We sell production equipment to small electronics makers. They want a benchtop two-part glue potting machine: a three-axis dispensing robot with metering cabinet, solvent tank and teach pendant.

1. Volume is 200 machines a year. Factory cost aim: USD 4,500, bought parts included.
2. The needle must cover 300 x 300 mm and 100 mm of height, at 400 mm/s across and 200 mm/s vertically, returning to a taught point within 0.1 mm.
3. It must carry 10 kg of work and a 5 kg dispensing head.
4. The main job is sensor shells, at least 140 per load. Each hangs by a 15 mm flange from an 8.8 mm body, reaching 37 mm below the flange and 18 mm above its underside. It takes 1 g of glue through a 5 mm mouth on top. A full load must be filled within 2 minutes.
5. Other jobs lie directly on the work table.
6. Output is 0.2 to 16 g/s at weight ratios from 1:1 to 10:1, changed without swapping parts. Density is about 1.1 g/cm³; mixed viscosity is up to 1 Pa·s with the resin at 40 °C.
7. Hold at least 8 litres of each component.
8. Whatever touches mixed glue must be cheap to throw away or flushable with isopropanol.
9. Everything, including moving parts and leads, must fit an 1,800 x 900 mm bench under a shelf 850 mm above it. Dry mass: 120 kg at most.
10. Supplies are 220 V single phase, 10 A, and air at 6 bar.
11. One emergency stop must halt all motion and glue.
12. We are a sheet-metal and machining shop. There is no budget for casting or moulding tools; other tools may cost about USD 2,000 each. Our deburring tumbler takes pieces up to 300 mm long.

## Design

## What 140 shells in two minutes asks for

Shells at a 20 mm pitch leave 5 mm between flanges. A 14 x 11 plate holds 154 and measures 326 x 260 mm.

I take 2 m/s² as the working acceleration. It tilts the glue surface by about 11.5°, or 0.5 mm at the edge of a 5 mm mouth.

- **One needle:** move 0.20 s, dip and lift 10 mm 0.28 s, valve and settling 0.2 s, 1 g at 4 g/s 0.25 s. 154 × 0.93 = 143 s, too slow.
- **Two needles, 20 mm apart:** 77 × (0.28 + 0.28 + 0.2 + 0.5) = 97 s.

So the outlet carries two needles, and the fourteen columns make seven pairs.

## Choosing the layout

| Question | Chosen | Alternative, and why it loses |
|---|---|---|
| What moves in Y | Table under a fixed gantry | A moving bridge carries posts, beam and head, about 20 kg: 40 N at 2 m/s² before friction. The loaded table, 12.5 kg, needs 25 N |
| X and Y drive | Toothed belt, 60 mm a turn | A 10 mm lead screw needs 2,400 rpm for 400 mm/s; the belt needs 400 rpm, which suits a cheap stepper |
| Metering | Two gear pumps, ratio set by speed | At 16 g/s and 1:1, a 100 cm³ syringe empties in 14 s, and fixed-ratio pistons need swapping |
| Mixing | Driven rotor in a disposable tube | A static tube needs a long row of elements for 10:1, which adds pressure and waste |
| Glue tanks | Behind the electrical box | On top of the 608 mm high box, the lid knobs stand at 950 mm, above the shelf |

The cost aim settles belts, steppers and one 56 mm motor frame throughout, rather than AC servos and long ground screws.

## Keeping the belts taut at the motor end

The 20-tooth pulley has a 9.55 mm pitch radius. The 1.2 N m motor therefore gives 126 N at standstill; I rate the axis at 60 N.

Y needs 12.5 × 2 = 25 N plus about 5 N of drag. When the table stands beside the motor, the short strand takes nearly all the change in load, so I set the belts to 35 N. Using the 126 N peak would slacken them, so acceleration stays limited.

Two 15 mm rails with four blocks carry the table. A 100 N push on the fixture's front edge acts 181 mm ahead of the table's centre. Across blocks 44 mm apart this gives 100 × 181 / 44 + 50 = 461 N on the front pair, against 4.61 kN per block.

The beam's 8 mm front wall alone, 100 mm high over 470 mm, sags about 0.005 mm under 10 kg of carriage and head. The overhung head also twists the beam, which is to be measured. Its rail seats are milled in one set-up. Dowels square the beam and posts to the base.

## Holding and lowering the head

Z uses a 12 x 10 ball screw: 200 mm/s is 1,200 rpm. A 5 kg head on about 1 kg of slide needs 59 N against 220 N rated. The screw can run back, so the motor has a 1 N m brake; holding takes 59 × 0.010 / 2π = 0.09 N m.

The needle tips travel from 236 to 336 mm above the bench. The shells' mouths lie at 240 mm, so the needles can enter by 4 mm. For work on the table, the head bolts on 36 or 72 mm lower. At 72 mm the tips reach 164 mm, below the table top at 169 mm.

## Metering, shutting off and mixing late

Each pump moves 3.6 cm³ a turn, or 13.5 cm³/s at 225 rpm, where I limit it; it is rated for 250 rpm. At the 20 bar relief setting it needs 2 MPa × 3.6 cm³ / 2π = 1.15 N m. The 1.9 N m motor and 5:1 gearbox are rated at 2.4 N m there.

The needles have a 1.6 mm bore and are 18 mm long. At 16 g/s and 1 Pa·s they drop about 8 bar, which leaves 12 bar below the relief setting for hoses, valves and mixer.

Each valve's cone rises to shut, which draws glue back and limits drips. Glue at 20 bar acts between the 8 mm seat and the 6 mm stem and pushes with 44 N. The spring gives 80 N shut and 97 N open. A 9.6 mm seat would let glue push with 89 N, 9 N more than the spring has. Air at 6 bar on the 20 mm piston gives 171 N either way. A much stiffer spring would hinder it: in an open valve glue at 20 bar also lifts the stem with 57 N, and 97 + 57 = 154 N. The stem is necked to 4.3 mm, so that glue still has room through the smaller seat. Spring and air together press the acetal seat with 251 N / 12.9 mm² = 19 MPa. Its creep under this standing load has to be tested.

A and B keep separate 3 mm ports down to the adaptor's nose and first meet in the disposable tube. Solvent enters both passages through non-return valves. The outlet block splits on four M3 screws for cleaning.

## What the shop makes

At the USD 2,000 limit, four extrusion dies add USD 40 to each of the first year's 200 machines. Turned end for end, one side-member profile serves both sides, and so does one post profile. No piece in the table below needs a casting or a moulding tool.

| Pieces | Material | Process and what it asks |
|---|---|---|
| Side members, posts, beam, Y cover | 6063-T6 | Extruded and sawn; constant sections, with machining stock on the beam's rail seats |
| Deck plate, table | 6061-T6 | Milled from 8 mm ground plate |
| Saddles, Z plates, manifold, housings | 6061-T6 | Milled from sawn blocks, anodised |
| Valve bodies | 6061-T6 | Milled, hard anodised |
| Stems, pistons, mixer shaft, adaptor | 303 stainless | Turned; stems and mixer shaft ground |
| Valve seats; springs | Acetal; spring steel | Turned; coiled |
| Fixture plate; pillars | Phenolic laminate; 6061-T6 | Milled; turned |
| Console, button box, electrical box, door, cabinet panels | DC01, 1.5 mm | Laser cut, bent where needed, powder coated |
| Beam and Z covers | 5052, 2 mm | Laser cut, bent where needed, anodised |
| Cabinet frame | S235 tube, 30 x 30 x 2 | Sawn, welded |
| Tank shells; lids | 304 stainless | Rolled and welded; spun |
| Motion board | FR4 | Four-layer board, etched and fitted with parts by a board maker |

Long sheet covers and cabinet panels don't fit the tumbler, so their edges are brushed to a 0.3 mm break.

Motors, rails, belts, ball screw, pumps, gearboxes, other electronics, fittings, pendant, mixing tubes and rotors are bought.

## Hoses, leads and one stop circuit

The carriage's cables run through a drag chain on the beam. The glue hoses are tied together, arch over the head and hang free behind the beam. The stop button stands with reset, purge and start in a box beside the base, and their cord enters through the right side member. It opens a two-channel relay: this cuts the Z driver and its brake at once and drops the cabinet's contactor, which feeds the pump and mixer drivers and all solenoids. The X and Y drivers lose their supply 0.3 s later, once they have braked.

## Building and servicing it

1. Build the deck with its Y drive, rails and table, then add console and electronics.
2. Build the beam, left post, Z unit and head as one gantry. Push it on to the base's dowels from the left, then add the right post.
3. Weld and coat the frame and box; fit pumps, tanks and door.
4. Set the button box beside the base, connect leads and hoses, test earth and leaks, home the axes and weigh shots.

A cock under each tank lets a pump come out with the tank full. The drip tray pulls out to the rear.

## Check against the brief

The model that follows doesn't yet have the guard, the ventilation and the bund asked for below; all three hold up its release.

| Need | Verdict |
|---|---|
| Cost | Not shown: all parts and labour have to be priced against USD 4,500 before release; belts, steppers, shared motor frame and sheet covers serve it |
| Travel and speed | Met: 300 x 300 x 100 mm, 400 and 200 mm/s |
| 0.1 mm return | To be tested; 4,000 encoder counts give 0.015 mm on the belts |
| 10 kg work, 5 kg head | Met at 2 m/s²: Y takes 30 N of the 35 N at which its belt slackens, and Z takes 6 × (9.81 + 2) = 71 N of its 220 N |
| 140 shells in 2 minutes | 154 held; 97 s calculated, to be tested |
| Work on the table | Met with the head lowered; both needles dispense together, so single-point jobs need one M5 needle port plugged |
| 16 g/s | To be tested: at 1:1 121 rpm is enough. At 10:1 pump A gives 16 × 10 / 11 = 14.5 g/s, which takes 14.5 / 1.1 / 3.6 × 60 = 220 rpm of its 225; a limit of 200 rpm would miss 16 g/s above 4.7:1. The pressure lost in the hoses isn't proven, least of all in hose A at 10:1; it has to be worked out from their bores and each component's viscosity |
| 0.2 g/s | To be tested; at 10:1 pump B turns at only 0.28 rpm |
| Resin at 40 °C | To be tested; from 20 °C a full tank takes 10.5 kg × 1.8 kJ/(kg·K) × 20 K / 300 W = 21 minutes without losses, and the hose is unheated: how far resin cools in it has to be worked out, and may call for a heated hose |
| 8 litres each | Met: 9.6 litres to the brim |
| Disposable or flushable | Met by layout; flushing to be tested |
| Bench and shelf | Size met with the cabinet door shut, but the guard's fit is still to be worked out: about 1.6 x 0.8 m, counting the pendant lead and air hose, with hoses rising to about 740 mm. Missed by these two as drawn, since they hang over the front edge, which the fixture also passes when fully forward: the machine must stand about 0.1 m further back, and both must be led along the bench top. Missed too with the door open: it swings about 0.5 m forward and makes the depth about 1.15 m. Question to the buyer: may it swing past the bench's front edge during service? |
| 120 kg dry | Met by estimate as drawn, at 101 kg; the guard and bund may add 19 kg at most, and their weight has to be worked out |
| Supplies | Met: two 350 W supplies at full load, with an efficiency of 0.85 and a power factor of 0.55, draw 700 / (0.85 × 0.55 × 220) = 6.8 A; the 300 W heater adds 1.4 A, which makes 8.2 A of 10 A; 6 bar air |
| Emergency stop | To be tested: the circuit cuts every drive, but X and Y have no brake, and if cut at once the loaded table could coast up to 1 J / 5 N = 0.2 m from full speed. So the relay's contact for X and Y opens 0.3 s late, and their drivers brake first, in 0.4 / 2 = 0.2 s and 0.4² / (2 × 2) = 0.04 m. Should the motion board fail to brake them, the table can run on to its end pads, which have to be tested at full speed and load |
| Shop limits | No casting or moulding tools; the extrusion dies are not costed and must be quoted against USD 2,000 each, and edge brushing adds hand work |

Trade-offs; the hazards and tests among them stay open:

- With the table fully forward, the loaded fixture reaches over the console. It would cover a stop button there, with under 50 mm between the button and the hanging shells. So the button box stands on the bench, 170 mm to the right of the fixture, and takes up room there. The guard must leave it outside.
- The gantry is open, so each site needs a risk assessment. It also needs a guard whose interlock opens the stop relay; its cost and fit under the shelf have to be worked out.
- Isopropanol is flammable and the electrics are not explosion-rated, so ventilation is needed, with a flow switch that keeps the solvent valve shut unless air is drawn from needles and pump bay; its hoods and air flow have to be worked out.
- The valves' seal friction is to be measured. Without air, the springs exceed the glue's force at 20 bar by 80 - 44 = 36 N; in an open valve at 20 bar, air exceeds spring and glue by 171 - 154 = 17 N. If friction takes more than 17 N, the piston must be made larger than 20 mm; if it takes more than 36 N, the spring must be made stiffer too.
- Both needles share one feed, so a partial blockage shifts the dose between them. How to detect it, for example by weighing each needle's shots, has to be worked out.
- At full flow, glue sees at most about eight rotor turns at 1,000 rpm. Mixing there needs testing.
- The drip tray holds 1.2 litres: enough for seepage, not for a burst hose. A bund for a full tank, 9.6 litres, must go under the cabinet and hoses, and the cabinet must stand high enough for the drip tray to pull out over its rim; how far it reaches under the hoses has to be worked out.

design.py (build123d, millimetres) builds the pieces and their assembly, and ends with product, the parts list, where each made piece names the folder of its shop programs. Part 1 of 6:

FILE: design.py
"""Benchtop AB glue potting machine: gantry robot with twin valve and driven mixer, metering cabinet, solvent tank and teach pendant."""

import math
from collections import defaultdict
from contextlib import contextmanager
from functools import cache, wraps

from build123d import *


# Standards
PITCH = {3: 0.5, 4: 0.7, 5: 0.8, 6: 1, 8: 1, 10: 1, 16: 1, 19: 1, 22: 1, 24: 1.5}  # ISO metric: coarse to M6, fine above
G8, G4 = 9.73, 13.16  # ISO 228 pipe threads G1/8 and G1/4
PITCH |= {G8: 0.907, G4: 1.337}
TAPER_STUD, TAPER_PORT = 10, 11  # ISO 7-1: an R1/4 stud seals in the thread of an Rp1/4 port
CLEARANCE = {3: 3.4, 4: 4.5, 5: 5.5, 6: 6.6}  # ISO 273, medium
COUNTERBORE = {3: (6, 3.5), 4: (7.5, 4.5), 5: (9.5, 5)}  # for ISO 4762 heads: diameter, depth
MOTOR_W, MOTOR_HOLES, MOTOR_PILOT, MOTOR_FLANGE, MOTOR_SHAFT = 56.4, 47.14, 38.1, 5, 21  # NEMA 23
MOTOR_L, PUMP_MOTOR_L, ENCODER_L, BRAKE_L = 56, 76, 18, 20
RAILS = {15: dict(high=10, pitch=40, top=16, gap=4, wide=32, long=42, steel=27, holes=(25, 20)),  # miniature rails and their blocks
         12: dict(high=8, pitch=25, top=13, gap=3, wide=27, long=34.7, steel=22, holes=(20, 15))}
CLINCH_NUTS = {3: (4.2, 6.3, 1.5), 4: (5.4, 7.9, 2), 5: (6.4, 8.7, 2)}  # hole, body, height
RIVET_NUT, CLIP_EYE, CLIP_T = (7, 9), (-14, 7.2), 2.6  # M5: hole, countersink; P-clips: from the screw to the bundle, both legs
RAIL_SINK, DOWEL_D, DOWEL_L, DOWEL_SLOT = 4.5, 4, 10, 6  # of two dowels, one enters a round hole and one a slot
PAD_D, PAD_H = 12, 6  # rubber end stops: touched 1 past the stroke, with 3 or more to give before metal meets
SEAL_D, SEAL_H, ROD_D = 10, 3, 6  # lip seals of stems and mixer shaft
PRESS = 0.09  # interference of seal cases and valve inserts
JOURNAL = ROD_D + 0.005  # k5, in the 6 mm bearings
PLATE, SHEET, COVER = 8, 1.5, 2  # aluminium plate, steel sheet, covers
EDGE_BREAK = 0.3  # on the cut edges of panels, covers and posts that a hand meets

# Strokes, and where the axes stand
STROKE, Z_STROKE, STEM_STROKE = 300, 100, 3
X_NOW, Y_NOW, Z_NOW = 80, 141, 5  # X and Y from mid-stroke, Z from the bottom

# Base
BASE_W, BASE_FRONT, BASE_BACK, BASE_LOW, BASE_TOP = 470, 45, 475, 12, 130
DECK_W, SKIN, FOOT_WASHER = 415.6, 1, 4
SLOT_X, LEDGE_X = 218, 202  # the side members' T-slot, and their screws into the deck
DECK_SCREWS_Y, BOTTOM_SCREWS_Y, CONSOLE_SCREWS_Y, FEET_Y = (70, 200, 320, 450), (140, 275, 410), (53, 67), (100, 450)
POST_SCREWS_Y, POST_SCREWS_Z, POST_DOWELS_Y = (394, 450), (35, 105), 412
CONSOLE = [(45, 130), (33, 130), (0, 90), (0, 70), (15, 58), (15, 10.5), (75, 10.5)]  # outer skin: y, z
BUTTON_BOX_AT, BUTTON_BOX_SIZE, BUTTON_BOX_LIP, BUTTON_BOX_SCREWS = (440, 47), (210, 74, 70), 16, (180, 57)  # on the bench, right of the base
BUTTONS_X, STOP_X, BUTTON_CORD_Z = (-75, -25, 75), 25, 20  # from the middle of the box; the cord's height in its back
BUTTON_CORD_AT, BUTTON_CORD_SINK = (90, 60), 1  # in the right side member: y, z; the gland's seat is sunk
ROCKER_X, PENDANT_SOCKET_X, LOWER_ROW_Z = 148, -146, 34
CHEEK_SCREWS = ((38, 122), (26, 111), (8, 87), (9, 72), (22, 17))  # y, z
CONSOLE_RIB, CONSOLE_EARTH_AT = 3, (100, 55)
SUPPLY_AT, DRIVERS_AT, RELAY_AT, BOARD_AT, EARTH_AT = (140, 260), ((-160, 300), (-75, 300), (10, 300)), (35, 160), (-110, 150), (190, 420)
SUPPLY_HOLES, DRIVER_HOLES, RELAY_HOLES = (50, 150), 112, 90
DRIVER_PLUGS = dict(supply=-36, signals=-12, encoder=12, motor=36)
BOARD_SIZE, BOARD_HOLES, BOARD_T, BOARD_LIFT = (150, 100), (140, 90), 1.6, 8
BOARD_PLUGS = {"supply": (66, -22), "stop": (66, 0), "brake": (66, 22), "Y drive": (48, 40), "X drive": (26, 40), "Z drive": (4, 40), "link": (-20, 40), "IO": (-48, 40),
               "X home": (-66, 22), "Z home": (-66, 6), "Y home": (-66, -10), "pendant": (-40, -40), "buttons": (40, -40)}
INLET_AT, FAN_AT, LINK_AT, IO_AT, HARNESS_AT = (165, 65), (85, 70), (-70, 50), (-140, 40), (-170, 85)  # rear panel: x, z
FAN_HOLES, REAR_EARTH_AT = 50, (198, 98)

# Belt axes: x across, y along the travel, z above the rail seat
BELT_PITCH, BELT_W, PULLEY_TEETH, BELT_Z = 3, 15, 20, 10.75  # HTD 3M
BELT_R = PULLEY_TEETH * BELT_PITCH / (2 * math.pi)
BELT_BACK, BELT_LAND, BELT_TOOTH = round(BELT_R + 0.8, 2), round(BELT_R - 0.38, 2), 1.15
AXES = {"Y": dict(gauge=64, rail=396, blocks=44, saddle=88, motor=179, idler=-181, now=Y_NOW),
        "X": dict(gauge=59, rail=430, blocks=68, saddle=112, motor=204, idler=-216, now=X_NOW)}
SADDLE_LOW, SADDLE_ROOF, SADDLE_TOP, TUNNEL = 16, 21, 26, 13
JAW_L, JAW_X, JAW_LOW, JAW_TOP, JAW_SCREWS, JAW_SINK = 22, 5, 3, 23.5, 15, 0.5
CLAMP_SCREWS, BELT_PINCH = (6, 20.5), 0.05  # apart, high: they pass above the belt
SENSOR_X, SENSOR_L, SENSOR_SCREWS, SENSOR_LEAD, FLAG_TIP = -3, 24, 17, 21, 5.5
TENSION_SCREWS, LUG_Y, IDLER_TRAVEL = 30, 27, (-3, 8)  # the belt needs 6.3 inward to pass over a flange
Y_MIDDLE, Y_COVER_W, Y_COVER_L, Y_COVER_TOP, END_BLOCK_T = 264, 122, 418, 30, 10
CAP_SCREWS, CAP_CORNERS, END_BLOCK_SCREWS = (90, 8), (114, 25), 70  # apart, high
Y_PADS, Y_PAD_SINK = (64, 20), 2  # apart, high
TABLE_W, TABLE_Z, TABLE_GRID, TABLE_SCREWS = 200, 32, 40, (142, 60)
FIXTURE_SIZE, FIXTURE_T, FIXTURE_AHEAD, NESTS, NEST_PITCH = (326, 260), 7, 51, (14, 11), 20
PILLAR_D, PILLAR_L, PILLARS_X, PILLARS_Y = 10, 46, (-80, 80), (-80, 40)

# Gantry
POST_W, POST_FRONT, POST_BACK, POST_LOW, POST_TOP = 32, 372, 472, 10, 485
BEAM_Y, BEAM_Z, BEAM_H, BEAM_BACK, BEAM_LIP = 402, 437, 100, 62, 22
BEAM_SCREWS, BEAM_SCREWS_BEHIND, POST_CLIP_AT = 80, (8, 54), (6, 280)
BEAM_DOWELS, RAIL_SHOULDER = (62, 4.5), (3, 2)  # apart, behind the rail seat; wide, high
BEAM_COVER_H, BEAM_COVER_SCREWS, POST_CAP_SCREWS = 84, (522, 33), 91
REAR_COVER_SCREWS = (-228, 0, 228)
REAR_COVER_BACK, REAR_COVER_ROW = 88, 47  # behind the rail seat
X_ARM_TOP, X_ARM_SCREWS, X_BUFFER = 34, (95, 28), (29, 18)
CHAIN_Y, CHAIN_START, CHAIN_LINKS, CHAIN_PITCH, CHAIN_W, CHAIN_H, CHAIN_LOOP_X = 405, -211, 12, 22, 30, 21, 228
CHAIN_SCREWS = (-17, -7)  # of both end brackets, from the first link

# Z unit: from the foot of its rail seat
Z_W, Z_DEEP, Z_H, Z_LOW, Z_END_T = 95, 58, 309, 298, 10
Z_FRONT_W, Z_FRONT_SCREWS, Z_SIDE_SCREWS, Z_BACK_SCREWS = 72, 30, (-48, -5), 70
Z_GAUGE, Z_RAIL, Z_RAIL_MIDDLE, Z_BLOCKS = 63, 180, 103, (15, 51)
SCREW_Y, SCREW_D, SCREW_LEAD, NUT_HOLES = -29, 12, 10, 22.6
Z_SADDLE_LOW, Z_SADDLE_H, Z_ARM_X, Z_ARM_T, Z_ARM_L, Z_ARM_LOW, Z_ARM_SCREWS = 20, 72, 41.5, 9, 40, -3, (15, 67)
BEARING_Z, BEARING_CAP_SCREWS, Z_MOTOR_SEAT, Z_FLAG_UP = 154, 23, 207, 12
FOOT_BEARING_Z, THREAD_LOW, NUT_WELL = 2, 8, 2.5
Z_HOUSING_SCREWS, Z_HOUSING_DOWELS, Z_HOUSING_ROW, Z_MOTOR_DOWELS = 9, 25, 5, 32
HEAD_PLATE_W, SLIDE_PLATE_H = 110, 170
SOLENOID_AT, SOLENOID_HOLES, CHAIN_SHELF, CHAIN_BRACKET_SCREWS = (-22, 213), (14, 50), 287, (40, 266)
Z_CABLE_HOLE, Z_SENSOR_HOLE, Z_PADS = (-38, 254), 70, (80, -36)

# Head: from the mixer's axis, on top of the manifold
HEAD_AHEAD, HEAD_UP = 106, 91  # from the Z rail seat and the saddle's foot
VALVE_PLATE_Y, VALVE_PLATE_Z, HEAD_HOLES_X, HEAD_HOLES_Z = 29, (-98, 142), 96, (-83, -47, -11, 25, 61)
MANIFOLD_W, MANIFOLD_FRONT, MANIFOLD_H, LID_T, LID_H, LID_SCREWS = 70, -61, 31, 5, 21, (57, (-25, -15.5))
DROP_X, PASSAGE_Z, PASSAGE_ANGLE, MANIFOLD_SCREWS = 9, -17, 9, (52, 38)
ADAPTOR_SEAT, ADAPTOR_SCREWS, PORT_X, PORT_D = (24, 2.8), 16, 7.5, 3  # A and B have a port each, down to the adaptor's nose
VALVE_X, VALVE_Y, VALVE_W, TIE = 18, -45, 30, 10.3
BODY_H, FOOT_H, CYLINDER_H, CAP_H, INLET_Z, LOWER_PORT = 35, 7, 45, 9, 14, 14
BORE, SPIGOT, SEAT_D, SEAT_BORE, SEAT_H, STEM_TOP, PISTON_Z, PISTON_H, ROD_TOP = 20, 2, 20, 6.9, 4, 58, 72, 10, 116
SEAT_CONE, POPPET_D, STEM_PILOT, TIE_SINK, FLUSH_CHECK = 8, 10.4, 3, 7, (5.5, 8)  # the last: bore and depth for the non-return inserts
HOUSING_W, HOUSING_H, FLUSH_Z, HOUSING_SCREWS, LANTERN_H = 84, 47, 10, (74, (24, 38)), 36
MIXER_SHAFT, ADAPTOR_HEX, ADAPTOR_END, TUBE_D, OUTLET_Z = (-68, 61), 16, 25, 13, -136
OUTLET_W, OUTLET_Y, OUTLET_TOP_H, OUTLET_BASE_H, GASKET, OUTLET_SCREWS = 48, (-15, 25), 11, 13, 1, (38, 18)
STAY_W, STAY_H, STAY_T, STAY_SCREWS, STAY_FOOT_Y, STAY_SLOT_Z = 32, 68, 3, 22, 15, 56
NIPPLE_L, CHECK_VALVE_L, ELBOW_REACH = 29, 14, 13
HEAD_DOWELS_Z, HEAD_DOWELS_OUT, HEAD_DROPS = (-83, 25), 3, (0, 36, 72)  # the head can be set lower, until the needles reach the table

# Cabinet: from the middle of its front, on the bench
CABINET_AT, CABINET_TURN, CABINET_W = (-624, -1), 3, 500
TUBE, FRAME_W, FRAME_Y, FRAME_LOW, FRAME_TOP, SHELF, SHELF_SCREWS = 30, 497, 253, 20, 205, 3, 380
BOX_LOW, BOX_H, BOX_FRONT, BOX_BACK, BOX_LIP, RIM_TOP, DOOR_T = 208, 400, 20, 200, 30, 255, 17
BOX_SCREWS, BOX_GROMMET, BACKPLATE_Y, BACKPLATE_SIZE, BACKPLATE_SCREWS = (400, 135), (-70, 70), 186, (430, 350), (410, 330)
SCREEN_Z, SWITCH_Z, SWITCH_X, LATCH_AT, LAMP_AT, OUTLET_AT = 407, 538, 97, (-192, 431), (228, 100), (130, 231)
HINGE_AT, HINGES_Z, DOOR_EARTH_AT = (244, 10), (270, 520), (150, 420)
DOOR_CLIP_AT, WALL_CLIP_AT, FLOOR_CLIP_AT, DECK_EARTH_AT = (190, 350), (85, 352), (160, 121), (20, 72)
CORD_CLAMP_AT, CORD_CLAMP_STUDS, CORD_D, ROOF_LIP, DOOR_TAB_X, DOOR_LIFT = (160, 77), 22, 7, 15, 200, 1.5
REGULATOR_AT, REGULATOR_SCREWS = (110, 390), ((0, 42), 32)
DIN_Z, DIN_L, DIN_SCREWS, DIN_PLACES = 510, 380, (-180, 0, 180), dict(breaker=-150, contactor=-100, plc=0, link=78, terminals=131)
HEATER_ENTRY, MAINS_ENTRY, MAINS_PLUG_AT = (-40, 222), (120, 550), (-330, 470)  # in the deck, in the left wall, on the bench
BOX_SUPPLY_AT, SSR_AT, SSR_HOLES, BOX_DRIVERS_AT, BOX_EARTH_AT = (-90, 390), (120, 400), 47.6, ((-135, 285), (0, 285), (135, 285)), (190, 440)
TANK_D, TANK_H, TANK_X, TANK_Y, TANK_FLANGE, TANK_SCREWS, LEVEL_Y = 200, 314, 118, 350, 230, 152, -60
PUMP_Z, PUMP_Y, GEARBOX_Y, GEARBOX_L, BRACKET_T, BRACKET_SCREWS = 52, 320, 246, 55, 4, (84, (18, 34))
TANK_OUTLET_Y, HEATER_BAND, FLOAT_Z, FEED_Z = 75, (10, 70), 80, 151.5  # the float drops while the band is still covered
TRAY_W, TRAY_Y, TRAY_Z, RUNNER_L, FLUSH_BLOCK_Y, FLUSH_BLOCK_HOLES = 426, (235, 506), (5, 17), 230, 300, 70
PUMP_DRAIN, FLUSH_DRAIN = (68, (256, 462)), (56, (318, 360))  # windows in the shelf: wide, ends

# Solvent tank and pendant
SOLVENT_AT, SOLVENT_FLOOR, SOLVENT_TOP = (490, 400), 8, 8
SOLVENT_PORTS = dict(outlet=(-74, 30), air=(60, 45), gauge=(45, -55))
SOLVENT_EARTH_Y, VENT_VALVE_L = 112, 48
PENDANT_AT, PENDANT_TURN, PENDANT_H, PENDANT_SEAM = (-319, -17), -4, 28, 14
PENDANT_OUTLINE = [(42, 0, 12), (41, 62, 40), (55, 92, 20), (50, 175, 14)]  # right half: x, y, corner radius


# ---------------------------------------------------------------- Features

WAYS = {"+X": (1, 0, 0), "-X": (-1, 0, 0), "+Y": (0, 1, 0), "-Y": (0, -1, 0), "+Z": (0, 0, 1), "-Z": (0, 0, -1)}
ADD, CUT = Mode.ADD, Mode.SUBTRACT
PIECES, HOLES, THREADS, BLANKS = {}, [], [], []


def piece(name, **entry):
    """Lists a piece. Its function builds it once, and keeps its hole table and its square-edged blank."""
    def listed(build):
        @cache
        @wraps(build)
        def make():
            HOLES.clear()
            THREADS.clear()
            shape = build()
            make.holes, make.blank = list(HOLES), BLANKS.pop() if BLANKS else shape
            if THREADS:
                entry["threads"] = list(THREADS)
            return shape
        PIECES[name], make.title, make.entry = entry, name, entry
        return make
    return listed


def made(name, material, finish, **more):
    return piece(name, folder=name.lower().replace(" ", "_"), material=material, finish=finish, **more)


def bought(name, sold_as, material, finish, grams, **more):
    return piece(name, bought=sold_as, material=material, finish=finish, grams=grams, **more)


def way(name):
    return Vector(WAYS[name] if isinstance(name, str) else name).normalized()


def span(size, middle=0):
    return middle - size / 2, middle + size / 2


def row(count, pitch, middle=0):
    return tuple(middle + (k - (count - 1) / 2) * pitch for k in range(count))


def grid(xs, ys, zs):
    xs, ys, zs = (v if isinstance(v, (tuple, list)) else (v,) for v in (xs, ys, zs))
    return [(x, y, z) for x in xs for y in ys for z in zs]


def symmetric(half):
    """An outline from its right half."""
    return [*half, *((-p[0], *p[1:]) for p in reversed(half))]


def facing(point, out, x_dir=None):
    """The place of a piece whose z points out of a face."""
    return Location(Plane(point, x_dir=way(x_dir) if x_dir else None, z_dir=way(out)))


def outline(corners):
    """A sketch from corners (u, v) or (u, v, radius)."""
    with BuildSketch(mode=Mode.PRIVATE) as sketch:
        with BuildLine():
            Polyline(*[c[:2] for c in corners], close=True)
        make_face()
        for u, v, radius in (c for c in corners if len(c) == 3 and c[2]):
            fillet(sketch.vertices().sort_by_distance((u, v, 0))[0], radius)
    return sketch.sketch


def section_plane(along, at):
    """Sketch axes are y, z along X; x, z along Y; x, y along Z."""
    return {"X": Plane.YZ.offset(at), "Y": Plane.XZ.offset(-at), "Z": Plane.XY.offset(at)}[along]


def prism(corners, ends, along="Z", mode=ADD):
    extrude(section_plane(along, min(ends)) * outline(corners), amount=abs(ends[1] - ends[0]), dir=WAYS["+" + along], mode=mode)


def rectangle(us, vs, r=0):
    return [(us[0], vs[0], r), (us[1], vs[0], r), (us[1], vs[1], r), (us[0], vs[1], r)]


def block(xs, ys, zs, r=0, along="Z", mode=ADD):
    """A box between limits; r rounds the edges that run along one axis."""
    us, vs, ends = {"X": (ys, zs, xs), "Y": (xs, zs, ys), "Z": (xs, ys, zs)}[along]
    prism(rectangle(us, vs, r), ends, along, mode)


def disc(d, ends, at=(0, 0), along="Z", mode=ADD):
    with BuildSketch(section_plane(along, min(ends)), mode=Mode.PRIVATE) as sketch:
        with Locations(at):
            Circle(d / 2)
    extrude(sketch.sketch, amount=abs(ends[1] - ends[0]), dir=WAYS["+" + along], mode=mode)


def slot(length, width, ends, at, angle=0, along="Z"):
    with BuildSketch(section_plane(along, min(ends)), mode=Mode.PRIVATE) as sketch:
        with Locations(at):
            SlotOverall(length, width, rotation=angle)
    extrude(sketch.sketch, amount=abs(ends[1] - ends[0]), dir=WAYS["+" + along], mode=CUT)


def hexagon(flats, ends, at=(0, 0), along="Z", mode=ADD):
    r = flats / math.sqrt(3)
    prism([(at[0] + r * math.cos(k * math.pi / 3), at[1] + r * math.sin(k * math.pi / 3)) for k in range(6)], ends, along, mode)


def turned(profile, mode=ADD):
    """Revolves corners (diameter, z) about z."""
    return revolve(Plane.XZ * outline([(p[0] / 2, *p[1:]) for p in profile]), Axis.Z, mode=mode)


def folded(skin, t, ends, along):
    """Sheet bent to an inside radius of one thickness; the metal lies left of the skin's line."""
    points = [Vector(*p) for p in skin]
    normals = [Vector(a.Y - b.Y, b.X - a.X).normalized() for a, b in zip(points, points[1:])]
    near, far = [], []
    for p, a, b in zip(points, [normals[0], *normals], [*normals, normals[-1]]):
        turn, q = a.cross(b).Z, p + (a + b) * (t / (1 + a.dot(b)))
        radii = (0, 0) if abs(turn) < 1e-9 else (2 * t, t) if turn > 0 else (t, 2 * t)
        near.append((p.X, p.Y, radii[0]))
        far.append((q.X, q.Y, radii[1]))
    prism(near + far[::-1], ends, along)


def pan(width, depth, high, t):
    """A sheet on z = 0 with four flanges turned up and relieved corners."""
    for size, other, along in ((width, depth, "Y"), (depth, width, "X")):
        folded([(-size / 2, high), (-size / 2, 0), (size / 2, 0), (size / 2, high)], t, span(other - 4 * t - 1), along)


def break_edges(sheet):
    """Chamfers the outline and the slots of a flat or folded sheet, on both skins."""
    faces_at = defaultdict(list)
    for face in sheet.faces():
        for edge in face.edges():
            faces_at[edge].append(face)
    skins, rim = list(sheet.faces().sort_by(SortBy.AREA)[-2:]), []
    for face in skins:  # a skin runs on through each bend
        rim += [edge for opening in face.inner_wires() if opening.edges().filter_by(GeomType.LINE) for edge in opening.edges()]
        for edge in face.outer_wire().edges():
            beyond = next(f for f in faces_at[edge] if not f.is_same(face))
            if beyond.normal_at(edge @ 0.5).get_angle(face.normal_at(edge @ 0.5)) > 1:
                rim.append(edge)
            elif beyond not in skins:
                skins.append(beyond)
    BLANKS.append(sheet.part)
    chamfer(rim, EDGE_BREAK)


def hole(kind, points, out, d, depth, profile, **more):
    cutter = turned([(0, 0), *profile], Mode.PRIVATE)
    add([facing(p, out) * cutter for p in points], mode=CUT)
    HOLES.extend(dict(kind=kind, at=tuple(p), out=tuple(way(out)), d=d, depth=depth, **more) for p in points)


def drill(points, out, d, depth, blind=False, kind="drill"):
    """Holes into the face that looks toward out; a blind one ends in the drill's point."""
    hole(kind, points, out, d, depth, [(d, 0), (d, -depth), (0, -depth - 0.3 * d * blind)], blind=blind)


def ream(points, out, d, depth):
    drill(points, out, d, depth, kind="ream")


def dowel_holes(points, out, enters=DOWEL_L / 2):
    """H7, reamed 1.5 deeper than an ISO 2338 pin enters."""
    reamed, drilled, core = enters + 1.5, enters + 2, DOWEL_D - 0.2
    hole("ream", points, out, DOWEL_D, drilled, [(DOWEL_D, 0), (DOWEL_D, -reamed), (core, -reamed), (core, -drilled), (0, -drilled - 0.3 * core)], blind=True)


def dowel_slots(points, out, along, depth, blind=False, length=DOWEL_SLOT):
    """A slip fit across; lengthwise they take up the error in the dowels' pitch."""
    width = DOWEL_D + 0.02
    for p in points:
        with BuildSketch(Plane(p, x_dir=way(along), z_dir=way(out)), mode=Mode.PRIVATE) as sketch:
            SlotOverall(length, width)
        extrude(sketch.sketch, amount=depth, dir=-way(out), mode=CUT)
        HOLES.append(dict(kind="slot", at=tuple(p), out=tuple(way(out)), d=width, depth=depth, blind=blind, along=tuple(way(along)), length=length))


def locating_holes(points, out, depth):
    """A round hole and a slot that points at it, both through."""
    first, second = points
    ream([first], out, DOWEL_D, depth)
    dowel_slots([second], out, Vector(second) - Vector(first), depth)


def recess(points, out, d, depth, kind="recess"):
    """Flat-bottomed holes."""
    hole(kind, points, out, d, depth, [(d, 0), (d, -depth), (0, -depth)], blind=True)


def seat(points, out, d, depth, blind=True):
    """H7 bores with a lead-in."""
    hole("seat", points, out, d, depth, [(d + 0.8, 0), (d, -0.4), (d, -depth), (0, -depth)], blind=blind)


def clear(points, out, m, depth):
    drill(points, out, CLEARANCE[m], depth)


def counterbore(points, out, m, depth):
    clear(points, out, m, depth)
    recess(points, out, *COUNTERBORE[m])


def thread(d, start, end, male=True, pitch=None):
    """Lists a thread between two points, or two heights on the z axis."""
    start, end = ([0, 0, p] if isinstance(p, (int, float)) else list(p) for p in (start, end))
    THREADS.append({"male": male, "d": d, "pitch": pitch or PITCH[d], "from": start, "to": end})


def tap(points, out, m, depth, blind=False):
    """Tapped holes; a blind one is drilled two pitches deeper."""
    core, deep = round(m - PITCH[m], 1), depth + 2 * PITCH[m] * blind
    tail = [(core, -depth), (core, -deep), (0, -deep - 0.3 * core)] if blind else [(0, -depth)]
    hole("tap", points, out, core, deep, [(m, 0), (m, -depth), *tail], blind=blind, m=m, threaded=depth)
    for p in points:
        thread(m, p, Vector(p) - way(out) * depth, male=False)


def access_holes(points, out, d, depth):
    """They stay open, so a countersink breaks their mouths."""
    mouth = d + 2 * EDGE_BREAK
    hole("drill", points, out, d, depth, [(mouth, 0), (d, -EDGE_BREAK), (d, -depth), (0, -depth)], blind=False, countersink=mouth)


def clinch_holes(points, out, m, depth):
    drill(points, out, CLINCH_NUTS[m][0], depth)


def rivet_nut_holes(points, out, depth):
    d, head = RIVET_NUT
    hole("drill", points, out, d, depth, [(head, 0), (d, (d - head) / 2), (d, -depth), (0, -depth)], blind=False, countersink=head)


def motor_holes(z, y=0):
    return grid(span(MOTOR_HOLES), span(MOTOR_HOLES, y), z)


def rail_holes(size, length, middle=0):
    pitch = RAILS[size]["pitch"]
    return row((length - 12) // pitch + 1, pitch, middle)


ALU, PROFILE, ALU_SHEET = "aluminium 6061-T6", "aluminium 6063-T6", "aluminium 5052-H32"
STEEL, MILD, STAINLESS, FREE_STAINLESS = "steel DC01", "mild steel S235", "stainless steel 304", "stainless steel 303"
SILVER, RED, BLACK, BRIGHT = "#d2d5da anodised aluminium", "#cc1f1a anodised aluminium", "black anodised aluminium", "stainless steel"
WHITE_COAT, GREY_COAT, PANEL_COAT = "#d9dbdc paint", "#b0b5af paint", "#c3c7ca paint"
ORANGE, BLUE = "#e8701a plastic", "#1f48a8 plastic"


# ---------------------------------------------------------------- Standard parts

SCREW_STANDARDS = {"Cap": "ISO4762", "Button": "ISO7380", "Pan": "ISO7045"}
BEARINGS = {"626": (6, 10.2, 19, 6), "686": (6, 8.2, 13, 5), "708": (8, 12.5, 22, 7)}  # bore, inner ring, outside, width


def shank(m, length):
    return [(m, 0), (m, 0.12 * m - length), (0.76 * m, -length), (0, -length)]


@cache
def make_cap_screw(m, length):
    head, key = {3: (5.5, 2.5), 4: (7, 3), 5: (8.5, 4), 6: (10, 5)}[m]
    with BuildPart() as screw:
        turned([(0, m), (0.9 * head, m), (head, 0.9 * m), (head, 0), *shank(m, length)])
        hexagon(key, (0.45 * m, m), mode=CUT)
    return screw.part


@cache
def make_button_screw(m, length):
    with BuildPart() as screw:
        turned([(0, 0.55 * m), (0.9 * m, 0.55 * m), (1.72 * m, 0.22 * m), (1.9 * m, 0.08 * m), (1.9 * m, 0), *shank(m, length)])
        hexagon(0.5 * m + 0.5, (0.2 * m, m), mode=CUT)
    return screw.part


@cache
def make_pan_screw(m, length):
    head, high = {3: (5.6, 2.4), 4: (8, 3.1), 5: (9.5, 3.7)}[m]
    with BuildPart() as screw:
        turned([(0, high), (0.6 * head, high), (head, 0.45 * high), (head, 0), *shank(m, length)])
        block(span(head / 2), span(m / 5), (high / 2, high), mode=CUT)
        block(span(m / 5), span(head / 2), (high / 2, high), mode=CUT)
    return screw.part


@cache
def make_set_screw(m, length):
    with BuildPart() as screw:
        turned([(0, 0), *shank(m, length)])
        hexagon(m / 2, (-0.4 * m, 0), mode=CUT)
    return screw.part


def ring(bore, outside, ends):
    with BuildPart() as part:
        turned(rectangle((bore, outside), ends))
    return part.part


@cache
def make_dowel(d, length):
    with BuildPart() as pin:
        turned([(0, 0), (d - 0.4, 0), (d, 0.6), (d, length - 0.6), (d - 0.4, length), (0, length)])
    return pin.part


@cache
def make_o_ring(bore, cord):
    with BuildPart() as part:
        Torus((bore + cord) / 2, cord / 2)
    return part.part


@cache
def make_bumper(d, high):
    return ring(0, d, (-high, 0))


@cache
def make_standoff(m, length):
    return ring(m, {3: 4.2, 4: 7.1}[m], (0, length))


@cache
def make_nut(m, flats):
    with BuildPart() as nut:
        hexagon(flats, (0, 0.8 * m))
        disc(m, (0, 0.8 * m), mode=CUT)
    return nut.part


@cache
def make_clinch_nut(m):
    shank_d, body, high = CLINCH_NUTS[m]
    with BuildPart() as nut:
        turned([(m, -0.9), (shank_d, -0.9), (shank_d, 0), (body, 0), (body, high), (m, high)])
    return nut.part


@cache
def make_inner_ring(size):
    bore, between, _, wide = BEARINGS[size]
    return ring(bore, between, (0, wide))


@cache
def make_outer_ring(size):
    _, between, outside, wide = BEARINGS[size]
    return ring(between + 0.6, outside, (0, wide))


def rubber_foot(d, high, m):
    """Seats on z = 0; the screw bears on a moulded-in washer."""
    with BuildPart() as foot:
        turned([(m + 0.5, 0), (d, 0), (d - 4, high, 2), (12, high), (12, FOOT_WASHER), (m + 0.5, FOOT_WASHER)])
    return foot.part


@bought("Robot foot", "rubber foot 30 x 10 with steel washer, screw hole M5, 20 kg", "rubber", "black rubber", 16)
def make_robot_foot():
    return rubber_foot(30, BASE_LOW - COVER, 5)


@bought("Cabinet foot", "rubber foot 34 x 15 with steel washer, screw hole M5, 30 kg", "rubber", "black rubber", 24)
def make_cabinet_foot():
    return rubber_foot(34, FRAME_LOW - 5, 5)


@bought("X buffer", "rubber stop buffer 15 x 25 on a steel stud M4 x 6", "rubber", "black rubber", 8)
def make_x_buffer():
    with BuildPart() as buffer:
        turned([(0, 25), (15, 25, 1), (15, 0), *shank(4, 6)])
        thread(4, 0, -6)
    return buffer.part


@bought("Rivet nut", "blind rivet nut M5, countersunk head, sheet 1.5-4, steel", "steel", "zinc steel", 1.7, set=True)
def make_rivet_nut():  # as set, its neck folded behind the wall
    body, head = RIVET_NUT
    with BuildPart() as nut:
        turned([(5.6, 0), (head, 0), (body, -1), (body, -TUBE_WALL), (9.4, -TUBE_WALL), (9.4, -3.2), (body, -3.2), (body, -9), (5, -9), (5, -3.5), (5.6, -3.5)])
        thread(5, -3.5, -9, male=False)
    return nut.part


P_CLIP_NYLON_D = 12  # diameter of the cable or bundle that it holds
P_CLIP_NYLON_W = 10  # width of the band
P_CLIP_NYLON_T = 1.2  # thickness of the band
P_CLIP_NYLON_BEND = 1  # inner radius of the upper leg's bend
P_CLIP_NYLON_HOLE = 4.4  # screw hole
P_CLIP_NYLON_HX = 14.0  # from the cable's axis to the screw
P_CLIP_NYLON_END = 19.0  # from the cable's axis to the legs' end


@bought("Cable clip", "nylon P-clip 12 mm, 10 wide, M4, black", "PA6", "black plastic", 0.95, flexible=True)
def make_p_clip_nylon_band():
    r, b = P_CLIP_NYLON_D / 2 + P_CLIP_NYLON_T / 2, P_CLIP_NYLON_BEND + P_CLIP_NYLON_T / 2  # to the middle of the band: the loop, the upper leg's bend
    zl, zu = r + P_CLIP_NYLON_T / 2, 1.5 * P_CLIP_NYLON_T + 0.2
    fall = math.asin((zl - zu - b) / (r + b))
    xb = (r + b) * math.cos(fall)
    deg = math.degrees(fall)
    with BuildPart() as band:
        with BuildLine(Plane.XZ) as path:
            Line((P_CLIP_NYLON_END, P_CLIP_NYLON_T / 2), (0, P_CLIP_NYLON_T / 2))
            CenterArc((0, zl), r, -90, -270 - deg)
            CenterArc((xb, zu + b), b, 180 - deg, 90 + deg)
            Line((xb, zu), (P_CLIP_NYLON_END, zu))
        with BuildSketch(Plane(origin=(P_CLIP_NYLON_END, 0, P_CLIP_NYLON_T / 2), x_dir=(0, 1, 0), z_dir=(-1, 0, 0))):
            Rectangle(P_CLIP_NYLON_W, P_CLIP_NYLON_T)
        sweep(path=path.line)
        with Locations((P_CLIP_NYLON_HX, 0)):
            Cylinder(P_CLIP_NYLON_HOLE / 2, 10, mode=Mode.SUBTRACT)
        fillet(band.edges().filter_by(Axis.Z).group_by(Axis.X)[-1], 0.4 * P_CLIP_NYLON_W)  # the legs' rounded ends
    return band.part


@bought("Cord clamp", "nylon saddle cord clamp with two ribs, for 6.5 to 8 mm cord, two M4", "PA6", "black plastic", 2)
def make_cord_clamp():  # seats on the studs' flanges, 1 above the sheet; its ribs press 1 into the cord's sheath
    with BuildPart() as clamp:
        block(span(CORD_CLAMP_STUDS + 10), span(12), (0, 4), 4)
        block(span(CORD_D + 5), span(12), (0, CORD_D + 3))
        block(span(CORD_D), span(12), (-CORD_D, CORD_D - 1), 3, "Y", CUT)
        for y in span(6):
            block(span(CORD_D), span(1.5, y), (CORD_D - 2, CORD_D))
        clear(grid(span(CORD_CLAMP_STUDS), 0, 4), "+Z", 5, 4)
    return clamp.part


def cable_tie(bundle):
    with BuildPart() as tie:
        block((-bundle / 2 - 4.5, 0.5 - bundle / 2), span(6.4), span(6.2))
        disc(bundle + 2.4, span(3.6))
        disc(bundle, span(6.2), mode=CUT)
    return tie.part


@bought("Cable tie", "cable tie 3.6 x 140, nylon, 180 N", "PA6", "black plastic", 0.7, flexible=True)
def make_cable_tie():
    return cable_tie(13)


@bought("Hose tie", "cable tie 3.6 x 200, nylon, 180 N", "PA6", "black plastic", 0.9, flexible=True)
def make_hose_tie():
    return cable_tie(22)


def grommet(wall):
    with BuildPart() as part:
        turned([(24, 2), (34, 2, 1), (34, 0), (30, 0), (30, -wall), (31.4, -wall), (29, -wall - 2), (24, -wall - 2)])
    return part.part


@bought("Grommet", "rubber grommet, bore 24, for a 30 hole in 1.5 sheet", "rubber", "black rubber", 3)
def make_grommet():
    return grommet(SHEET)


def panel_nut(m, flats):
    with BuildPart() as nut:
        hexagon(flats, (-3, 0))
        tap([(0, 0, 0)], "+Z", m, 3)
    return nut.part


@bought("Panel nut M10", "panel nut M10 x 1", STAINLESS, BRIGHT, 2)
def make_panel_nut_m10():
    return panel_nut(10, 14)


@bought("Panel nut M16", "panel nut M16 x 1", "brass", "nickel", 3)
def make_panel_nut_m16():
    return panel_nut(16, 19)


@bought("Panel nut M19", "panel nut M19 x 1", "brass", "nickel", 4)
def make_panel_nut_m19():
    return panel_nut(19, 22)


@bought("Panel nut M22", "panel nut M22 x 1", "PA6", "black plastic", 2)
def make_panel_nut_m22():
    return panel_nut(22, 27)


# ---------------------------------------------------------------- Motors, rails and belts

AXIS_MOTOR = "closed-loop NEMA 23 stepper motor (hybrid servo) with 1000-line encoder, 56 x 56, D shaft 8, 1.2 N m, 24 V 2.8 A"
BRAKE_MOTOR = "closed-loop NEMA 23 stepper motor (hybrid servo) with encoder, 56 x 56, D shaft 8, 1.2 N m, 24 V 2.8 A, with power-off brake 1 N m"
PUMP_MOTOR = "closed-loop NEMA 23 stepper motor (hybrid servo) with 1000-line encoder, 56 x 76, D shaft 8, 1.9 N m, 24 V 2.8 A"
MIXER_MOTOR = "NEMA stepper motor 23, 56 x 56, D shaft 8, 1.2 N m, 24 V 2.8 A"


def motor_case(length, tail=0):
    """Flange on z = 0, body below; tail is the encoder's and brake's can. The keyed socket looks to -y."""
    a, b = MOTOR_W / 2, MOTOR_HOLES / 2 - 4.8
    with BuildPart() as case:
        block(span(MOTOR_W), span(MOTOR_W), (-MOTOR_FLANGE, 0), 4)
        prism(symmetric([(b, -a), (b, -b, 4), (a, -b), (a, b), (b, b, 4), (b, a)]), (-length, -MOTOR_FLANGE))
        disc(MOTOR_PILOT, (0, 1.6))
        if tail:
            disc(52, (-length - tail, -length))
        block(span(14), (-a, 3 - a), span(7, 8 - length), mode=CUT)
        disc(8.2, (-8, 1.6), mode=CUT)
        drill(motor_holes(0), "+Z", 5.1, MOTOR_FLANGE)
    return case.part


def motor_shaft():
    with BuildPart() as shaft:
        turned([(0, -7.9), (8, -7.9), (8, MOTOR_SHAFT - 0.5), (7, MOTOR_SHAFT), (0, MOTOR_SHAFT)])
        block((3.5, 5), span(8), (3, MOTOR_SHAFT), mode=CUT)
    return shaft.part


@bought("Axis motor", AXIS_MOTOR, "laminated steel", "black paint", 740)
def make_axis_motor():
    return motor_case(MOTOR_L, ENCODER_L)


@bought("Axis motor shaft", AXIS_MOTOR, FREE_STAINLESS, "ground steel", 12)
def make_axis_motor_shaft():
    return motor_shaft()


@bought("Z motor", BRAKE_MOTOR, "laminated steel", "black paint", 960)
def make_z_motor():
    return motor_case(MOTOR_L, ENCODER_L + BRAKE_L)


@bought("Z motor shaft", BRAKE_MOTOR, FREE_STAINLESS, "ground steel", 12)
def make_z_motor_shaft():
    return motor_shaft()


@bought("Pump motor", PUMP_MOTOR, "laminated steel", "black paint", 1100)
def make_pump_motor():
    return motor_case(PUMP_MOTOR_L, ENCODER_L)


@bought("Pump motor shaft", PUMP_MOTOR, FREE_STAINLESS, "ground steel", 12)
def make_pump_motor_shaft():
    return motor_shaft()


@bought("Mixer motor", MIXER_MOTOR, "laminated steel", "black paint", 690)
def make_mixer_motor():
    return motor_case(MOTOR_L)


@bought("Mixer motor shaft", MIXER_MOTOR, FREE_STAINLESS, "ground steel", 12)
def make_mixer_motor_shaft():
    return motor_shaft()


@bought("Coupling", "flexible clamp coupling 20 x 24, bores 6 and 8, 2 N m", "aluminium", "aluminium", 16)
def make_coupling():
    with BuildPart() as coupling:
        turned([(6, 0), (20, 0), (20, 8), (17, 8), (17, 16), (20, 16), (20, 24), (8, 24), (8, 10), (6, 10)])
    return coupling.part


def rail_section(size, play=0):
    w, h = size / 2 + play, RAILS[size]["high"]
    return symmetric([(w, 0), (w, 0.45 * h), (w - 1.1, 0.58 * h), (w - 1.1, 0.68 * h), (w, 0.8 * h), (w, h + play)])


def rail(size, length):
    high = RAILS[size]["high"]
    with BuildPart() as part:
        prism(rail_section(size), span(length), "Y")
        drill(grid(0, rail_holes(size, length), high), "+Z", 3.5, high)
        recess(grid(0, rail_holes(size, length), high), "+Z", 6, RAIL_SINK)
    return part.part


def rail_block(size):
    s = RAILS[size]
    with BuildPart() as part:
        block(span(s["wide"]), span(s["steel"]), (s["gap"], s["top"]))
        block(span(s["wide"] - 1), span(s["long"]), (s["gap"], s["top"] - 0.6))  # end caps with wipers
        prism(rail_section(size, 0.05), span(s["long"]), "Y", CUT)
        tap(grid(*map(span, s["holes"]), s["top"]), "+Z", 3, 4)
    return part.part


Y_GUIDE = "profile rail and carriage miniature 15, standard, 396 long, two carriages, 4.61 kN"
X_GUIDE = "profile rail and carriage miniature 15, standard, 430 long, two carriages, 4.61 kN"
Z_GUIDE = "profile rail and carriage miniature 12, standard, 180 long, two carriages, 2.84 kN"


@bought("Y rail", Y_GUIDE, "bearing steel", "ground steel", 420)
def make_y_rail():
    return rail(15, AXES["Y"]["rail"])


@bought("Y rail block", Y_GUIDE, "bearing steel", "ground steel", 59)
def make_y_rail_block():
    return rail_block(15)


@bought("X rail", X_GUIDE, "bearing steel", "ground steel", 456)
def make_x_rail():
    return rail(15, AXES["X"]["rail"])


@bought("X rail block", X_GUIDE, "bearing steel", "ground steel", 59)
def make_x_rail_block():
    return rail_block(15)


@bought("Z rail", Z_GUIDE, "bearing steel", "ground steel", 117)
def make_z_rail():
    return rail(12, Z_RAIL)


@bought("Z rail block", Z_GUIDE, "bearing steel", "ground steel", 34)
def make_z_rail_block():
    return rail_block(12)


def toothed_wheel():
    """Flanged rim, centred on z = 0."""
    root, corners = BELT_LAND - 1.25, []
    for k in range(PULLEY_TEETH):
        for part, r in ((-0.36, BELT_LAND), (-0.2, root), (0.2, root), (0.36, BELT_LAND)):
            angle = 2 * math.pi * (k + part) / PULLEY_TEETH
            corners.append((r * math.cos(angle), r * math.sin(angle)))
    prism(corners, span(BELT_W + 1.5))
    for z in span(BELT_W + 2.5):
        disc(24, span(1, z))


@bought("Pulley", "timing pulley HTD 3M, 20 teeth, 15 mm belt, bore 8", "aluminium 6061", "aluminium", 13)
def make_pulley():
    with BuildPart() as pulley:
        toothed_wheel()
        disc(16, (-16.25, -9.25))
        disc(8, (-17, 10), mode=CUT)
        tap([(8, 0, -12.75)], "+X", 4, 4.6)
    return pulley.part


IDLER = "toothed idler pulley HTD 3M, 20 teeth, 15 mm belt, on two sealed 685 ball bearings, bore 5"


@bought("Idler pulley", IDLER, "aluminium 6061", "aluminium", 10)
def make_idler_pulley():
    with BuildPart() as idler:
        toothed_wheel()
        disc(8.1, span(20), mode=CUT)
        disc(11.1, span(14.1), mode=CUT)
    return idler.part


@bought("Idler bearing", IDLER, "bearing steel", "ground steel", 5)
def make_idler_bearing():
    with BuildPart() as core:
        turned([(5, -9.75), (8, -9.75), (8, -7), (11, -7), (11, 7), (8, 7), (8, 9.25), (5, 9.25)])
        disc(5, (-9.75, 9.25))
        disc(8, (-BELT_Z - PLATE, -9.75))  # the stud that carries the bearings
        disc(5, (-BELT_Z - 2 * PLATE, -BELT_Z - PLATE))
        thread(5, -BELT_Z - PLATE, -BELT_Z - 2 * PLATE)
        hexagon(4, (5, 10), mode=CUT)
    return core.part


def belt(axis):
    """Endless, round both pulleys; the teeth that lie in the pulleys' grooves are left out."""
    a, b = AXES[axis]["idler"], AXES[axis]["motor"]
    teeth = [(BELT_LAND - deep, y + u) for y in range(a + 8, b - 7) if (y - AXES[axis]["now"]) % BELT_PITCH == 0
             for u, deep in ((-0.95, 0), (-0.5, BELT_TOOTH), (0.5, BELT_TOOTH), (0.95, 0))]
    with BuildPart() as part:
        with BuildSketch(Plane.XY.offset(-BELT_W / 2)):
            with Locations((0, (a + b) / 2)):
                SlotCenterToCenter(b - a, 2 * BELT_BACK, rotation=90)
            with Locations((0, a), (0, b)):
                Circle(BELT_LAND, mode=CUT)
            Polygon(*symmetric([(BELT_LAND, a), *teeth, (BELT_LAND, b)]), align=None, mode=CUT)
        extrude(amount=BELT_W)
    return part.part


@bought("Y belt", "timing belt HTD 3M, 3 mm pitch, 15 wide, endless, 780 long, 260 teeth", "rubber", "black rubber", 26, flexible=True)
def make_y_belt():
    return belt("Y")


@bought("X belt", "timing belt HTD 3M, 3 mm pitch, 15 wide, endless, 900 long, 300 teeth", "rubber", "black rubber", 30, flexible=True)
def make_x_belt():
    return belt("X")


@bought("Home sensor", "slotted optical home switch, 3 mm slot, 24 V NPN", "PC", "black plastic", 3)
def make_home_sensor():
    with BuildPart() as sensor:
        block(span(8.4), span(SENSOR_L), (0, 2.5), 2)
        block(span(8.4), span(6), (2.5, 11))
        block(span(3), span(6), (4, 11), mode=CUT)
        clear(grid(0, span(SENSOR_SCREWS), 2.5), "+Z", 3, 2.5)
    return sensor.part


# ---------------------------------------------------------------- Belt axes

def axis_seats(axis):
    """The holes that rails, motor, idler and sensor need in the plate under z = 0."""
    a = AXES[axis]
    tap(grid(span(a["gauge"]), rail_holes(15, a["rail"]), 0), "+Z", 3, PLATE)
    seat([(0, a["motor"], 0)], "+Z", MOTOR_PILOT + 0.1, PLATE, blind=False)  # NEMA 23 pilot
    tap(motor_holes(0, a["motor"]), "+Z", 4, PLATE)
    drill([(0, a["idler"] + sum(IDLER_TRAVEL) / 2, 0)], "+Z", 20, PLATE)
    tap(grid(span(TENSION_SCREWS), (a["idler"], a["idler"] + LUG_Y), 0), "+Z", 4, PLATE)
    tap(grid(SENSOR_X, span(SENSOR_SCREWS, -STROKE / 2), 0), "+Z", 3, PLATE)
    drill([(SENSOR_X, SENSOR_LEAD - STROKE / 2, 0)], "+Z", 10, PLATE)


def saddle_screws(axis, z):
    a, (across, along) = AXES[axis], RAILS[15]["holes"]
    return [p for x in span(a["gauge"]) for y in span(a["blocks"]) for p in grid(span(across, x), span(along, y), z)]


def saddle_underside(axis):
    """The tunnel for belt and pulleys, the clamp's pocket, and the screws of blocks and jaw."""
    block(span(2 * TUNNEL), span(AXES[axis]["saddle"]), (SADDLE_LOW, SADDLE_ROOF), mode=CUT)
    block((-7, TUNNEL + 2), span(JAW_L + 6), (SADDLE_LOW, JAW_TOP), 3.5, mode=CUT)
    counterbore(saddle_screws(axis, SADDLE_TOP), "+Z", 3, SADDLE_TOP - SADDLE_LOW)
    clear(grid(JAW_X, span(JAW_SCREWS), SADDLE_TOP), "+Z", 3, SADDLE_TOP - JAW_TOP)
    recess(grid(JAW_X, span(JAW_SCREWS), SADDLE_TOP), "+Z", 6, JAW_SINK)


@made("Y saddle", ALU, SILVER)
def make_y_saddle():
    with BuildPart() as saddle:  # its wings reach under the cover's lips and up to the table
        prism(symmetric([(48.5, SADDLE_LOW), (48.5, 3), (76, 3), (76, TABLE_Z), (66, TABLE_Z), (66, 9), (57.5, 9), (57.5, 19.5), (52, 19.5), (52, SADDLE_TOP)]),
              span(AXES["Y"]["saddle"]), "Y")
        saddle_underside("Y")
        tap(grid(*map(span, TABLE_SCREWS), TABLE_Z), "+Z", 4, 10, blind=True)
        dowel_holes(grid(span(TABLE_SCREWS[0]), 0, TABLE_Z), "+Z")
    return saddle.part


@made("X saddle", ALU, SILVER)
def make_x_saddle():
    with BuildPart() as saddle:
        block(span(X_ARM_SCREWS[0] + 9), span(AXES["X"]["saddle"]), (SADDLE_LOW, SADDLE_TOP))
        for x in span(X_ARM_SCREWS[0]):  # arms above and below the beam cover
            block(span(9, x), span(40), (SADDLE_TOP, X_ARM_TOP))
            block(span(8, math.copysign(BEAM_H / 2, x)), span(AXES["X"]["saddle"]), (SADDLE_LOW, BEAM_LIP + 1), mode=CUT)  # over the beam's lips, which keep fingers out
        saddle_underside("X")
        dowel_holes(grid(span(X_ARM_SCREWS[0]), 0, X_ARM_TOP), "+Z")
        tap(grid(*map(span, X_ARM_SCREWS), X_ARM_TOP), "+Z", 4, X_ARM_TOP - BEAM_LIP - 1)
    return saddle.part


JAW_BACK, JAW_LAND = SENSOR_X + 0.5, BELT_BACK - BELT_PINCH


def clamp_screws(x):
    return grid(x, span(CLAMP_SCREWS[0]), CLAMP_SCREWS[1])


@made("Belt jaw", ALU, SILVER)
def make_belt_jaw():  # the clamp plate seats on the land above the belt, which sets the pinch
    face, belt_top = BELT_LAND + BELT_PINCH, BELT_Z + BELT_W / 2
    with BuildPart() as jaw:
        block((1.8, face), span(JAW_L), (JAW_LOW, JAW_TOP))
        block((JAW_BACK, face), span(JAW_L), (SADDLE_LOW, JAW_TOP))
        for y in row(JAW_L // BELT_PITCH, BELT_PITCH):  # grooves for HTD 3M teeth
            block((BELT_LAND - 1.2, face), span(2, y), (JAW_LOW, belt_top), mode=CUT)
        block((BELT_LAND - 1.2, face), span(JAW_L), (belt_top - 2, belt_top), mode=CUT)  # their run-out
        block((face, JAW_LAND), span(JAW_L), (belt_top, JAW_TOP))
        tap(grid(JAW_X, span(JAW_SCREWS), JAW_TOP), "+Z", 3, 8, blind=True)
        tap(clamp_screws(JAW_LAND), "+X", 3, 7.5)
        tap(clamp_screws(JAW_BACK), "-X", 3, JAW_LAND - JAW_BACK - 7.5)
    return jaw.part


@made("Belt clamp plate", STAINLESS, BRIGHT)
def make_belt_clamp_plate():  # it presses the belt's teeth into the jaw
    with BuildPart() as plate:
        block((JAW_LAND, JAW_LAND + COVER), span(JAW_L), (JAW_LOW, JAW_TOP), 1, "X")
        clear(clamp_screws(JAW_LAND), "-X", 3, COVER)
    return plate.part


@made("Home flag", STAINLESS, BRIGHT)
def make_home_flag():
    with BuildPart() as flag:
        block(span(1, SENSOR_X), span(JAW_L), (FLAG_TIP, JAW_TOP), 1, "X")
        clear(clamp_screws(JAW_BACK), "+X", 3, 1)
    return flag.part


@made("Z flag", STAINLESS, BRIGHT)
def make_z_flag():  # seats on z = 0; its blade hangs through the sensor's slot
    with BuildPart() as flag:
        folded([(JAW_X + 4.5, 0), (SENSOR_X - 0.5, 0), (SENSOR_X - 0.5, FLAG_TIP - RAILS[12]["top"])], 1, span(JAW_L), "Y")
        clear(grid(JAW_X, span(JAW_SCREWS), 0), "+Z", 3, 1)
    return flag.part

@made("Tension slider", ALU, SILVER)
def make_tension_slider():
    taut, slack = IDLER_TRAVEL
    with BuildPart() as slider:
        block(span(44), (-slack - 6, 10), (-PLATE, 0), 2)
        for x in span(TENSION_SCREWS):
            slot(slack - taut + CLEARANCE[4], CLEARANCE[4], (-PLATE, 0), (x, -(taut + slack) / 2), 90)
        tap([(0, 0, 0)], "+Z", 5, PLATE)
    return slider.part


@made("Tension lug", ALU, SILVER)
def make_tension_lug():
    with BuildPart() as lug:
        block(span(44), span(10), (-PLATE, 0), 2)
        clear(grid(span(TENSION_SCREWS), 0, 0), "+Z", 4, PLATE)
        tap([(0, 5, -PLATE / 2)], "+Y", 4, 10)
    return lug.part


@made("Deck plate", ALU, SILVER)
def make_deck_plate():
    with BuildPart() as deck:
        block(span(DECK_W), (BASE_FRONT - Y_MIDDLE, BASE_BACK - Y_MIDDLE), (-PLATE, 0))
        axis_seats("Y")
        tap(grid(span(2 * LEDGE_X), [y - Y_MIDDLE for y in DECK_SCREWS_Y], 0), "+Z", 4, PLATE)
        clear(grid(span(END_BLOCK_SCREWS), span(Y_COVER_L - END_BLOCK_T), 0), "+Z", 4, PLATE)
    return deck.part


@made("Deck skin", STAINLESS, BRIGHT)
def make_deck_skin():
    front, back, gap = BASE_FRONT - Y_MIDDLE, BASE_BACK - Y_MIDDLE, Y_COVER_W / 2 - 7
    with BuildPart() as skin:
        prism(symmetric([(DECK_W / 2, front), (DECK_W / 2, back), (gap, back), (gap, -Y_COVER_L / 2 - 0.5)]), (0, SKIN))
    return skin.part


def y_pads(y):
    return grid(span(Y_PADS[0]), y, Y_PADS[1])


@made("Y end wall", ALU, SILVER)
def make_y_end_wall():
    with BuildPart() as wall:
        block(span(Y_COVER_W - 17), (0, END_BLOCK_T), (0, Y_COVER_TOP - 2.5))
        tap(grid(span(CAP_SCREWS[0]), 0, CAP_SCREWS[1]), "-Y", 4, END_BLOCK_T)
        tap(grid(span(END_BLOCK_SCREWS), END_BLOCK_T / 2, 0), "-Z", 4, 10, blind=True)
        recess(y_pads(END_BLOCK_T), "+Y", PAD_D + 1, Y_PAD_SINK)
    return wall.part


@made("Y end cap", ALU_SHEET, WHITE_COAT)
def make_y_end_cap():
    with BuildPart() as cap:
        block(span(Y_COVER_W), (-COVER, 0), (SKIN + 0.5, Y_COVER_TOP), 1.5, "Y")
        clear(grid(span(CAP_SCREWS[0]), 0, CAP_SCREWS[1]), "+Y", 4, COVER)
        clear(grid(span(CAP_CORNERS[0]), 0, CAP_CORNERS[1]), "+Y", 3, COVER)
    return cap.part


Y_COVER_SECTION = symmetric([(Y_COVER_W / 2 - u, Y_COVER_TOP - v, r) for u, v, r in ((0, 0, 1.5), (0, 19.5, 0.5), (2, 19.5, 0.5), (2, 9, 0.5), (8, 9, 0.5), (8, 2, 0.5))])


@made("Y cover", PROFILE, "aluminium")
def make_y_cover():
    with BuildPart() as cover:
        prism(Y_COVER_SECTION, span(Y_COVER_L), "Y")
        for y, out in zip(span(Y_COVER_L), ("-Y", "+Y")):
            tap(grid(span(CAP_CORNERS[0]), y, CAP_CORNERS[1]), out, 3, 8, blind=True)
    return cover.part


@made("Table", ALU, SILVER)
def make_table():
    with BuildPart() as table:
        block(span(TABLE_W), span(TABLE_W), (0, PLATE), 2)
        tap(grid(row(5, TABLE_GRID), row(5, TABLE_GRID), PLATE), "+Z", 5, PLATE)
        counterbore(grid(*map(span, TABLE_SCREWS), PLATE), "+Z", 4, PLATE)
        locating_holes(grid(span(TABLE_SCREWS[0]), 0, PLATE), "+Z", PLATE)
    return table.part


PILLAR_STUD = [(4, -7), (5, -6.5), (5, -1.6), (3.8, -1.6), (3.8, 0)]


@made("Fixture pillar", ALU, "aluminium")
def make_fixture_pillar():
    with BuildPart() as pillar:
        turned([(0, -7), *PILLAR_STUD, (PILLAR_D, 0), (PILLAR_D, PILLAR_L), (0, PILLAR_L)])
        thread(5, -1.6, -7)
        tap([(0, 0, PILLAR_L)], "+Z", 5, 11, blind=True)
    return pillar.part


def nests(z):
    return grid(row(NESTS[0], NEST_PITCH), row(NESTS[1], NEST_PITCH), z)


@made("Fixture plate", "phenolic laminate", "#c4582a plastic")
def make_fixture_plate():
    with BuildPart() as plate:
        block(*map(span, FIXTURE_SIZE), (0, FIXTURE_T), 2)
        drill(nests(FIXTURE_T), "+Z", 9, FIXTURE_T)
        clear(grid(PILLARS_X, [y + FIXTURE_AHEAD for y in PILLARS_Y], FIXTURE_T), "+Z", 5, FIXTURE_T)
    return plate.part


@bought("Workpiece", "moulded sensor shell to be potted, 15 x 55", "PP", "#f2eaee plastic", 1.6, prop=True)
def make_workpiece():
    with BuildPart() as shell:
        turned([(0, -37), (6.5, -37), (8.8, -7), (8.8, 0), (15, 0), (15, 4), (11, 4), (11, 8), (8, 8), (7, 18), (5, 18), (4.5, -35), (0, -35)])
    return shell.part


# ---------------------------------------------------------------- Base

def side_section(side):
    """A channel with a T-slot on top, a ledge for the deck and two lands for the post's screws."""
    out, inner, ledge = BASE_W / 2, DECK_W / 2 + 0.2, BASE_TOP - SKIN - PLATE
    low, high = POST_SCREWS_Z
    t_slot = [(SLOT_X + u, BASE_TOP - v) for u, v in symmetric([(4, 0), (4, 3), (7, 3), (7, 8)])]
    corners = [(inner, BASE_LOW), (out, BASE_LOW), (out, BASE_TOP, 2), *t_slot, (inner, BASE_TOP), (inner, ledge), (LEDGE_X - 6, ledge), (LEDGE_X - 6, ledge - 6),
               (out - 10, ledge - 6, 2), (out - 10, high - 7), (out - 4, high - 7, 2), (out - 4, low + 7, 2), (out - 10, low + 7), (out - 10, BASE_LOW + 8, 2), (inner, BASE_LOW + 8)]
    return [(side * c[0], *c[1:]) for c in corners]


def base_dowels(side):
    return grid(side * BASE_W / 2, POST_DOWELS_Y, POST_SCREWS_Z)
